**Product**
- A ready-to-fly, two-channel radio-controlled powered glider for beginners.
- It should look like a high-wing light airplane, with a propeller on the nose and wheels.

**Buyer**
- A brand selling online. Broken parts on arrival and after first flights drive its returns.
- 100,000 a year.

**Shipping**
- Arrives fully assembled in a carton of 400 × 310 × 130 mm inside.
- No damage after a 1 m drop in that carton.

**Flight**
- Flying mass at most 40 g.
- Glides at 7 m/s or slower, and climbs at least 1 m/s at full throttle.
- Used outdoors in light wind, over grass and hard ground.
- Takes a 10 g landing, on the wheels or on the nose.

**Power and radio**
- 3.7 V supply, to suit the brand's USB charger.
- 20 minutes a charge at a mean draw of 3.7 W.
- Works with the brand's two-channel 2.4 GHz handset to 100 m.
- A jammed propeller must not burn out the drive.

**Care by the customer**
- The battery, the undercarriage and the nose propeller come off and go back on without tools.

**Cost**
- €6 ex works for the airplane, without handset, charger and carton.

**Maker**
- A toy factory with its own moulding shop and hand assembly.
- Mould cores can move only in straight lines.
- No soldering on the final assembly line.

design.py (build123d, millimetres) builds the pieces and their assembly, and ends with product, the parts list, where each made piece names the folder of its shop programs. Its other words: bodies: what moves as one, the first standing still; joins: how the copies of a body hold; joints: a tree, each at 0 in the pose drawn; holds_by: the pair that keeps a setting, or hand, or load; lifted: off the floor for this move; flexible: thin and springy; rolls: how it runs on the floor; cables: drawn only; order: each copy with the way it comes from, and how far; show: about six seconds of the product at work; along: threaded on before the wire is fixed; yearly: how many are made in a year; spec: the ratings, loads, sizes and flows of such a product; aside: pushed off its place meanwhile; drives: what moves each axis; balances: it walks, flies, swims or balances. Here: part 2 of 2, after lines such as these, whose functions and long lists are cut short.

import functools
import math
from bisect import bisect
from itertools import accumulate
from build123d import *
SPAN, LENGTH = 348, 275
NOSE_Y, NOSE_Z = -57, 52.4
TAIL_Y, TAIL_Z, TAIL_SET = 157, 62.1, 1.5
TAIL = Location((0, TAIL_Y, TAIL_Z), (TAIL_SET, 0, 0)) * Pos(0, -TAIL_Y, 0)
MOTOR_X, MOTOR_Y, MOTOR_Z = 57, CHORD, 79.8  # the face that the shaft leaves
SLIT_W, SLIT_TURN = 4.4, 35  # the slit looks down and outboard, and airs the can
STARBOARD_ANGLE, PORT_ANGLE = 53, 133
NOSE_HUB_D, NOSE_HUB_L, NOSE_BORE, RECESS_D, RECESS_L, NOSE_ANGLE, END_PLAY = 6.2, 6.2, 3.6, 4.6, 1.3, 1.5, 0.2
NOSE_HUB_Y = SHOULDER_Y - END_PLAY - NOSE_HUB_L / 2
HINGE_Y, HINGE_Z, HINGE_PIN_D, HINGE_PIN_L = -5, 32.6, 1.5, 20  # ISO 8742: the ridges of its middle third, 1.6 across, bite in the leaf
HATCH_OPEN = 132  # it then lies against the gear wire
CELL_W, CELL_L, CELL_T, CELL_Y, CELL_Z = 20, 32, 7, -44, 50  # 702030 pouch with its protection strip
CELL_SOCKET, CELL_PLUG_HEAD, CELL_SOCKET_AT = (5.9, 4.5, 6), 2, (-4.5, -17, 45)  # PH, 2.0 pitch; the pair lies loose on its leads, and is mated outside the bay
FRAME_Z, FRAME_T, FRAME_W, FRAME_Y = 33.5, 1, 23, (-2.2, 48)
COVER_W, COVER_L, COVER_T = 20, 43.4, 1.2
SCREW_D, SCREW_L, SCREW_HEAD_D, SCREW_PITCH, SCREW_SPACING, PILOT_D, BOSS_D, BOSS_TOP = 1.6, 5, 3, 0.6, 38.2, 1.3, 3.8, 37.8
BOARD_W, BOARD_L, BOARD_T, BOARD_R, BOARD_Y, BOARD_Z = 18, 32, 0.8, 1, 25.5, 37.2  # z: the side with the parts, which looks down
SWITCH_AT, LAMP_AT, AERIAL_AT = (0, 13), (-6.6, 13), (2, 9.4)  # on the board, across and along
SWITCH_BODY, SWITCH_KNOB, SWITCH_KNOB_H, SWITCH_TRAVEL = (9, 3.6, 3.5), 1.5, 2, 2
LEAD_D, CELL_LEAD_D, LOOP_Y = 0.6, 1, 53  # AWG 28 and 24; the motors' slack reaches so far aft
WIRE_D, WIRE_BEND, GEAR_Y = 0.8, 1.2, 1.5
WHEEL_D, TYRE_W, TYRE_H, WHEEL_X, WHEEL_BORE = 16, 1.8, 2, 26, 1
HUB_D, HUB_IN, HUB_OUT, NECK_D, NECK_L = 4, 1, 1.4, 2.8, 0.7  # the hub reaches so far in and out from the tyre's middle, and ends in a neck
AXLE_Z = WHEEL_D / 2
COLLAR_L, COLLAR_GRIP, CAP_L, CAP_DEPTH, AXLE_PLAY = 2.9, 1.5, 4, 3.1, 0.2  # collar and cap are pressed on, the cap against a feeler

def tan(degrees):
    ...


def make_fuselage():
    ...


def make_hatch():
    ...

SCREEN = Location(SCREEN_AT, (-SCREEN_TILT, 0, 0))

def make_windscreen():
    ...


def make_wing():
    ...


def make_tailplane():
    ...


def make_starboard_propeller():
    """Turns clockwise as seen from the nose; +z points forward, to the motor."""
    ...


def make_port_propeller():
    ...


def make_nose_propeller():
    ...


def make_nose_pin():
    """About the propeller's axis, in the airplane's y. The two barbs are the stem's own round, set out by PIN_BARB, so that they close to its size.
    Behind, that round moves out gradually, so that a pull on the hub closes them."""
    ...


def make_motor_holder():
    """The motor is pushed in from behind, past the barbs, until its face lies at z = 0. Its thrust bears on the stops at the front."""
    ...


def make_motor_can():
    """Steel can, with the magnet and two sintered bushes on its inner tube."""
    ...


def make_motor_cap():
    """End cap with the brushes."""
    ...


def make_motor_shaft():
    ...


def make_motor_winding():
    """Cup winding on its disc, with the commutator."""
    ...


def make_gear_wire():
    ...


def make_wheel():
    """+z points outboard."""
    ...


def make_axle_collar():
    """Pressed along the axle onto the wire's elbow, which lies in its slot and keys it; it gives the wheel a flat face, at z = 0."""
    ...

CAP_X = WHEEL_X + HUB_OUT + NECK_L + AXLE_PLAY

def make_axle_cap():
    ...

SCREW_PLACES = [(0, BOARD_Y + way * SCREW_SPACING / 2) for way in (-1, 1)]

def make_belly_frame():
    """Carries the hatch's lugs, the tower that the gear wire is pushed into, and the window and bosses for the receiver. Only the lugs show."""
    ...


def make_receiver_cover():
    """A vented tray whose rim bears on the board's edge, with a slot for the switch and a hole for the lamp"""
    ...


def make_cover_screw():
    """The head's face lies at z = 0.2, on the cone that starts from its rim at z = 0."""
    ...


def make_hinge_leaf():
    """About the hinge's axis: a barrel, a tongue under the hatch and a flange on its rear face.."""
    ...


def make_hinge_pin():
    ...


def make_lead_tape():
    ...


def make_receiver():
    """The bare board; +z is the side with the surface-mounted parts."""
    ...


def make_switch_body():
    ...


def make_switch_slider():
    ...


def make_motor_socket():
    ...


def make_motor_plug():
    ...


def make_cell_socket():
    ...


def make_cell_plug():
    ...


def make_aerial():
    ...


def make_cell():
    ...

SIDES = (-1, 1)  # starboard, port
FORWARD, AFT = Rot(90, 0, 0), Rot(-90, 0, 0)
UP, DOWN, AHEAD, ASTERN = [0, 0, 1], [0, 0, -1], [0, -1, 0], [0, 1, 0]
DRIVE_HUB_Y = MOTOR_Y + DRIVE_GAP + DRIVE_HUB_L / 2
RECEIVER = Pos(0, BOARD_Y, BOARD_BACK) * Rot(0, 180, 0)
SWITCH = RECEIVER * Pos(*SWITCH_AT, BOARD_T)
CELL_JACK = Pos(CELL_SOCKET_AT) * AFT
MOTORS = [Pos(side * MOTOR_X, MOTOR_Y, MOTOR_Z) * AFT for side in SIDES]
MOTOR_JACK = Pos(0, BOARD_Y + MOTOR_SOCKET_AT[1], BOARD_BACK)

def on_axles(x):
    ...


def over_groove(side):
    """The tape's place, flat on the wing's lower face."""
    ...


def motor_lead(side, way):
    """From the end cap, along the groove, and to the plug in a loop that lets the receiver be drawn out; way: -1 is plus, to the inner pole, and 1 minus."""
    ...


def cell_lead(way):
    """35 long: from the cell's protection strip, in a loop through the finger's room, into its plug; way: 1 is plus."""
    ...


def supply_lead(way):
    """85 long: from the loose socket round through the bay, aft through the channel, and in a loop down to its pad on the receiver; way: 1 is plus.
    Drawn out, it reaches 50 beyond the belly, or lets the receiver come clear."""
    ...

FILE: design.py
if __name__ == "__main__":
    holder, can, end_cap, shaft, winding = make_motor_holder(), make_motor_can(), make_motor_cap(), make_motor_shaft(), make_motor_winding()
    wheel, collar, cap, tape, screw = make_wheel(), make_axle_collar(), make_axle_cap(), make_lead_tape(), make_cover_screw()
    assembly = Compound(children=[
        Location() * make_fuselage(),  # Fuselage-1
        Location() * make_wing(),  # Wing-1
        TAIL * make_tailplane(),  # Tailplane-1
        SCREEN * make_windscreen(),  # Windscreen-1
        *[place * Rot(0, 0, -side * SLIT_TURN) * holder for side, place in zip(SIDES, MOTORS)],  # Motor holder
        MOTORS[0] * can,  # Motor can-1
        MOTORS[0] * end_cap,  # Motor cap-1
        MOTORS[0] * shaft,  # Motor shaft-1
        MOTORS[0] * winding,  # Motor winding-1
        MOTORS[1] * can,  # Port motor can-1
        MOTORS[1] * end_cap,  # Port motor cap-1
        MOTORS[1] * shaft,  # Port motor shaft-1
        MOTORS[1] * winding,  # Port motor winding-1
        *[over_groove(side) * tape for side in SIDES],  # Lead tape
        Pos(-MOTOR_X, DRIVE_HUB_Y, MOTOR_Z) * FORWARD * Rot(0, 0, STARBOARD_ANGLE) * make_starboard_propeller(),  # Starboard propeller-1
        Pos(MOTOR_X, DRIVE_HUB_Y, MOTOR_Z) * FORWARD * Rot(0, 0, PORT_ANGLE) * make_port_propeller(),  # Port propeller-1
        Pos(0, NOSE_HUB_Y, NOSE_Z) * FORWARD * Rot(0, 0, NOSE_ANGLE) * make_nose_propeller(),  # Nose propeller-1
        Pos(0, 0, NOSE_Z) * make_nose_pin(),  # Nose pin-1
        RECEIVER * make_receiver(),  # Receiver-1
        SWITCH * make_switch_body(),  # Switch body-1
        SWITCH * Pos(-SWITCH_TRAVEL / 2, 0, 0) * make_switch_slider(),  # Switch slider-1
        MOTOR_JACK * make_motor_socket(),  # Motor socket-1
        MOTOR_JACK * make_motor_plug(),  # Motor plug-1
        Pos(-AERIAL_AT[0], BOARD_Y + AERIAL_AT[1], BOARD_Z - 0.5) * make_aerial(),  # Aerial-1
        Pos(0, CELL_Y, CELL_Z) * make_cell(),  # Cell-1
        CELL_JACK * make_cell_socket(),  # Cell socket-1
        CELL_JACK * make_cell_plug(),  # Cell plug-1
        Location() * make_belly_frame(),  # Belly frame-1
        Location() * make_receiver_cover(),  # Receiver cover-1
        *[Pos(x, y, FRAME_Z - COVER_T + 0.2) * Rot(180, 0, 0) * screw for x, y in SCREW_PLACES],  # Cover screw
        Location() * make_hatch(),  # Hatch-1
        Pos(0, HINGE_Y, HINGE_Z) * make_hinge_leaf(),  # Hinge leaf-1
        Pos(0, HINGE_Y, HINGE_Z) * Rot(0, 90, 0) * make_hinge_pin(),  # Hinge pin-1
        Pos(0, GEAR_Y, 0) * make_gear_wire(),  # Gear wire-1
        *[place * collar for place in on_axles(WHEEL_X - HUB_IN - AXLE_PLAY)],  # Axle collar
        *[place * wheel for place in on_axles(WHEEL_X)],  # Wheel
        *[place * cap for place in on_axles(CAP_X)],  # Axle cap
    ])

EPP = {"material": "foam", "finish": "#f4f4f2 foam"}
BLACK_ABS, BLACK_PP = ({"material": grade, "finish": "black plastic"} for grade in ("ABS", "PP"))
# Two part numbers, named by their sense as seen from the shaft's end: the starboard motor turns counter-clockwise, the port one clockwise
MOTOR = "coreless DC motor 716 {}, 3.7 V, 1.54 A stalled, 40000 rpm, 0.8 mm shaft, 135 mm leads, {} plus and {} minus"
HANDS = {"Motor": ("CCW", "white", "black"), "Port motor": ("CW", "red", "blue")}
MOTOR_PARTS = {"can": {"material": "steel", "finish": "nickel", "grams": 2.2}, "cap": {"material": "PA6", "finish": "blue plastic", "grams": 0.2},
               "shaft": {"material": "steel", "finish": "steel", "grams": 0.1}, "winding": {"material": "copper", "finish": "copper", "grams": 0.5}}
SLIDE_SWITCH = "slide switch JS202011JCQN, 6 V 0.3 A"

product = {
    "name": "RC foam glider airplane, two channels, 348 mm span",
    "yearly": 100000,
    "pieces": {
        "Fuselage": {"folder": "fuselage", **EPP},
        "Wing": {"folder": "wing", **EPP},
        "Tailplane": {"folder": "tailplane", **EPP},
        "Hatch": {"folder": "hatch", **EPP},
        "Windscreen": {"folder": "windscreen", "material": "PVC", "finish": "#161616 gloss plastic"},
        "Motor holder": {"folder": "motor_holder", "material": "PA6", "finish": "black plastic", "flexible": True},
        "Starboard propeller": {"folder": "starboard_propeller", **BLACK_PP},
        "Port propeller": {"folder": "port_propeller", **BLACK_PP},
        "Nose propeller": {"folder": "nose_propeller", **BLACK_PP},
        "Nose pin": {"folder": "nose_pin", "material": "PA6", "finish": "black plastic"},
        "Belly frame": {"folder": "belly_frame", **BLACK_ABS},
        "Receiver cover": {"folder": "receiver_cover", **BLACK_ABS},
        "Hinge leaf": {"folder": "hinge_leaf", **BLACK_ABS},
        "Gear wire": {"folder": "gear_wire", "material": "spring steel", "finish": "blackened steel"},  # music wire EN 10270-1 DH
        "Wheel": {"folder": "wheel", **BLACK_PP},
        "Axle collar": {"folder": "axle_collar", **BLACK_PP},
        "Axle cap": {"folder": "axle_cap", **BLACK_PP},
        "Lead tape": {"folder": "lead_tape", "material": "PET", "finish": "clear"},
        "Receiver": {"folder": "receiver", "material": "FR4", "finish": "green plastic"},
        **{f"{motor} {part}": {"bought": MOTOR.format(*hand), **made_of} for motor, hand in HANDS.items() for part, made_of in MOTOR_PARTS.items()},
        "Hinge pin": {"bought": "centre-grooved pin ISO 8742 1.5 x 20", "material": "steel", "finish": "blackened steel", "grams": 0.28},
        "Cover screw": {"bought": "countersunk thread-forming screw for plastics 1.6 x 5, cross recess", "material": "steel", "finish": "blackened steel", "grams": 0.08,
                        "threads": [{"male": True, "d": SCREW_D, "pitch": -SCREW_PITCH, "from": [0, 0, -1], "to": [0, 0, 0.2 - SCREW_L]}]},
        "Cell": {"bought": "lithium polymer cell 702030, 3.7 V 350 mAh 15C, with protection board and thermistor", "finish": "aluminium", "grams": 8},
        "Cell plug": {"bought": "plug PH 2.0 for model cells, 2 poles, 4.5 A, on the cell's lead", "material": "PA6", "finish": "white plastic", "grams": 0.1},
        "Cell socket": {"bought": "solid-pin socket PH 2.0 for model cells, 2 poles, 4.5 A, on an 85 mm lead", "material": "PA6", "finish": "white plastic", "grams": 0.2},
        "Motor plug": {"bought": "plug Molex PicoBlade 51021-0400, 4 poles, 2 A, on the motors' leads", "material": "PA6", "finish": "white plastic", "grams": 0.1},
        "Motor socket": {"bought": "socket Molex PicoBlade 53047-0410, 4 poles, 2 A", "material": "PA6", "finish": "#e8dfc4 plastic", "grams": 0.1},
        "Switch body": {"bought": SLIDE_SWITCH, "material": "steel", "finish": "nickel", "grams": 0.2},
        "Switch slider": {"bought": SLIDE_SWITCH, "material": "PA6", "finish": "black plastic", "grams": 0.03},
        "Aerial": {"bought": "tinned copper wire 0.5 mm, aerial for 2.4 GHz", "material": "copper", "finish": "tin", "grams": 0.06},
    },
    "bodies": {
        "frame": ["Fuselage-1"],
        "starboard rotor": ["Starboard propeller-1", "Motor shaft-1", "Motor winding-1"],
        "port rotor": ["Port propeller-1", "Port motor shaft-1", "Port motor winding-1"],
        "nose propeller": ["Nose propeller-1"],
        "starboard wheel": ["Wheel-1"],
        "port wheel": ["Wheel-2"],
        "hatch": ["Hatch-1", "Hinge leaf-1", "Hinge pin-1"],
        "switch": ["Switch slider-1"],
    },
    "joins": [
        *[[name, "Fuselage-1", "glue"] for name in ("Wing-1", "Tailplane-1", "Windscreen-1", "Nose pin-1", "Belly frame-1")],
        ["Cell-1", "Fuselage-1", "clamp"],  # squeezed between two foam ribs
        ["Cell plug-1", "Cell socket-1", "press"],
        ["Nose propeller-1", "Nose pin-1", "snap"],  # it turns freely behind the barbs
        ["Hinge leaf-1", "Hatch-1", "glue"],
        ["Hinge pin-1", "Hinge leaf-1", "press"],
        ["Gear wire-1", "Belly frame-1", "snap"],  # the loop's legs are also bent wider than the slot, and spring against its ends
        ["Starboard propeller-1", "Motor shaft-1", "press"],
        ["Port propeller-1", "Port motor shaft-1", "press"],
        *[[name, "Receiver-1", "solder"] for name in ("Switch body-1", "Aerial-1", "Motor socket-1")],
        ["Motor plug-1", "Motor socket-1", "press"],
        *[join for k, motor in enumerate(HANDS, 1) for join in (
            [f"Motor holder-{k}", "Wing-1", "glue"],
            [f"{motor} can-1", f"Motor holder-{k}", "clamp"],
            [f"Lead tape-{k}", "Wing-1", "glue"],
            [f"Axle collar-{k}", "Gear wire-1", "press"],
            [f"Axle cap-{k}", "Gear wire-1", "press"])],
    ],
    "joints": [
        {"name": "starboard propeller", "type": "hinge", "on": "frame", "moves": "starboard rotor", "at": [-MOTOR_X, MOTOR_Y, MOTOR_Z], "axis": ASTERN},
        {"name": "port propeller", "type": "hinge", "on": "frame", "moves": "port rotor", "at": [MOTOR_X, MOTOR_Y, MOTOR_Z], "axis": AHEAD},
        {"name": "nose propeller", "type": "hinge", "on": "frame", "moves": "nose propeller", "at": [0, NOSE_HUB_Y, NOSE_Z], "axis": ASTERN},
        {"name": "starboard wheel", "type": "hinge", "on": "frame", "moves": "starboard wheel", "at": [-WHEEL_X, GEAR_Y, AXLE_Z], "axis": [1, 0, 0]},
        {"name": "port wheel", "type": "hinge", "on": "frame", "moves": "port wheel", "at": [WHEEL_X, GEAR_Y, AXLE_Z], "axis": [1, 0, 0]},
        {"name": "hatch", "type": "hinge", "on": "frame", "moves": "hatch", "at": [0, HINGE_Y, HINGE_Z], "axis": [1, 0, 0], "range": [0, HATCH_OPEN],
         "holds_by": ["Hatch-1", "Fuselage-1"], "lifted": True},  # held only when shut; open, it hangs, and its foam stops softly on the gear wire
        {"name": "switch", "type": "slide", "on": "frame", "moves": "switch", "at": [0, BOARD_Y + SWITCH_AT[1], BOARD_Z - 2], "axis": [-1, 0, 0], "range": [0, SWITCH_TRAVEL],
         "holds_by": ["Switch slider-1", "Switch body-1"]},
    ],
    # Direct drives: 0.82 mN m an ampere, 0.65 A at full throttle and 1.54 A stalled. Each propeller gives 10 g standing, at 21000 rpm, and 6.5 g in flight, at 23000 rpm
    "drives": [{"joint": f"{name} propeller", "by": [f"{motor} can-1", f"{motor} shaft-1"], "rated": 0.0005, "peak": 0.0012, "speed": 23000 * 6, "brake": False}
               for motor, name in zip(HANDS, ("starboard", "port"))],
    "balances": True,
    "rolls": {"along": AHEAD, "wheels": [["starboard wheel", "Wheel-1"], ["port wheel", "Wheel-2"]]},
    # Rails
    #   VBAT  3.7 V from the cell, whose protection board cuts off a short circuit and a deep discharge, through its plug, socket and the supply leads to J1; 1 A in the mean, 3.1 A with both motors stalled
    #   VM    3.7 V, VBAT behind the P-channel switch Q3 (5 A), whose gate the slide switch pulls down; off cuts both motors and the receiver
    #   +2V8  2.8 V 40 mA from VM by the regulator U1, for the controller U2, the radio U3, the gyro U4 and the lamp D3
    # Loads and inputs
    #   port motor       clockwise: low-side MOSFET Q1 (5 A), freewheel diode D1, shunt R9; red and blue lead in the port wing, to poles 3 and 4 of J2
    #   starboard motor  counter-clockwise: low-side MOSFET Q2 (5 A), freewheel diode D2, shunt R10; white and black lead in the starboard wing, to poles 2 and 1 of J2
    #   the controller reads both shunts, and stops the motors if either draws over 1.1 A for half a second (a jammed propeller), until the throttle is closed
    #   gyro on the controller's I2C bus, radio on its SPI bus with the aerial at AE1, cell voltage on its converter; no brakes, encoders or stop button
    "cables": [
        *[{"d": LEAD_D, "finish": f"{colour} plastic", "through": motor_lead(side, way)} for side, hand in zip(SIDES, HANDS.values()) for way, colour in zip((-1, 1), hand[1:])],
        *[{"d": CELL_LEAD_D, "finish": f"{colour} plastic", "through": lead(way)} for lead in (cell_lead, supply_lead) for way, colour in ((1, "red"), (-1, "black"))],
    ],
    "order": [
        {"put": ["Fuselage-1"]},
        {"put": ["Nose pin-1"], "from": DOWN, "travel": 30},
        {"put": ["Windscreen-1"], "from": [0, -0.6, 0.8], "travel": 40},
        {"put": ["Tailplane-1"], "from": [0, 1, tan(TAIL_SET)], "travel": 60},
        {"put": ["Belly frame-1"], "from": DOWN, "travel": 20},
        # The supply lead is soldered to the receiver on the bench; its socket goes ahead of the board, up through the window and forward through the channel
        {"group": "receiver", "steps": [
            {"put": ["Receiver-1"]},
            {"put": ["Switch body-1", "Switch slider-1"], "from": DOWN, "travel": 10},
            {"put": ["Motor socket-1", "Aerial-1"], "from": UP, "travel": 10}]},
        {"put": ["Cell socket-1"], "path": [[-CELL_SOCKET_AT[0], 0, 2], [0, 38, 0], [0, 0, -30]]},
        {"put": ["@receiver"], "from": DOWN, "travel": 45},
        {"put": ["Receiver cover-1"], "from": DOWN, "travel": 15},
        {"put": ["Cover screw-1", "Cover screw-2"], "from": DOWN, "travel": 10},
        {"group": "wing", "steps": [
            {"put": ["Wing-1"]},
            {"put": ["Motor holder-1", "Motor holder-2"], "from": DOWN, "travel": 20},
            *[{"put": [f"{motor} {part}-1" for part in MOTOR_PARTS], "from": ASTERN, "travel": 25} for motor in HANDS],
            {"put": ["Lead tape-1", "Lead tape-2"], "from": DOWN, "travel": 15}]},
        # The wing waits beside the cabin on its leads, while their plug goes straight down through the open roof
        {"put": ["Motor plug-1"], "from": UP, "travel": 45},
        {"put": ["@wing"], "from": UP, "travel": 40},
        {"put": ["Cell-1"], "from": DOWN, "travel": 35, "aside": {"Cell socket-1": [0, 8, 0]}},
        {"put": ["Cell plug-1"], "path": [[0, 5.2, 0], [-CELL_SOCKET_AT[0], 0, 0], [0, 0, -25]]},
        {"group": "hatch", "steps": [{"put": ["Hatch-1"]}, {"put": ["Hinge leaf-1"], "from": DOWN, "travel": 15}]},
        {"put": ["@hatch"], "from": DOWN, "travel": 25},
        {"put": ["Hinge pin-1"], "from": [1, 0, 0], "travel": 30},
        {"group": "gear", "steps": [
            {"put": ["Gear wire-1"]},
            *[{"put": [f"{name}-{k}"], "from": [side, 0, 0], "travel": 15} for k, side in zip((1, 2), SIDES) for name in ("Axle collar", "Wheel", "Axle cap")]]},
        {"put": ["@gear"], "from": DOWN, "travel": 20},
        {"put": ["Starboard propeller-1", "Port propeller-1"], "from": ASTERN, "travel": 15},
        {"put": ["Nose propeller-1"], "from": AHEAD, "travel": 15},
    ],
    "show": [
        {"move": {"switch": SWITCH_TRAVEL}, "seconds": 0.4},
        {"move": {"starboard propeller": 900, "port propeller": 900}, "seconds": 1.6},
        {"move": {"starboard propeller": 3780, "port propeller": 3780, "nose propeller": 720, "roll": 110}, "seconds": 2, "steady": True},
        {"move": {"starboard propeller": 5220, "port propeller": 4320, "nose propeller": 1080, "roll": 165}, "seconds": 1, "steady": True},
        {"move": {"starboard propeller": 5760, "port propeller": 5760, "nose propeller": 1440, "roll": 220}, "seconds": 1, "steady": True},
    ],
    "spec": {"size": [SPAN, LENGTH, None], "grams": 33, "volts": 3.7, "watts": 3.7, "run_hours": 0.33,
             "loads": [{"on": f"Wheel-{k}", "newtons": 1.65, "way": UP, "at": [side * WHEEL_X, GEAR_Y, 0]} for k, side in zip((1, 2), SIDES)]
             + [{"on": "Nose pin-1", "newtons": 3.3, "way": UP, "at": [0, NOSE_HUB_Y, NOSE_Z]}]},
}
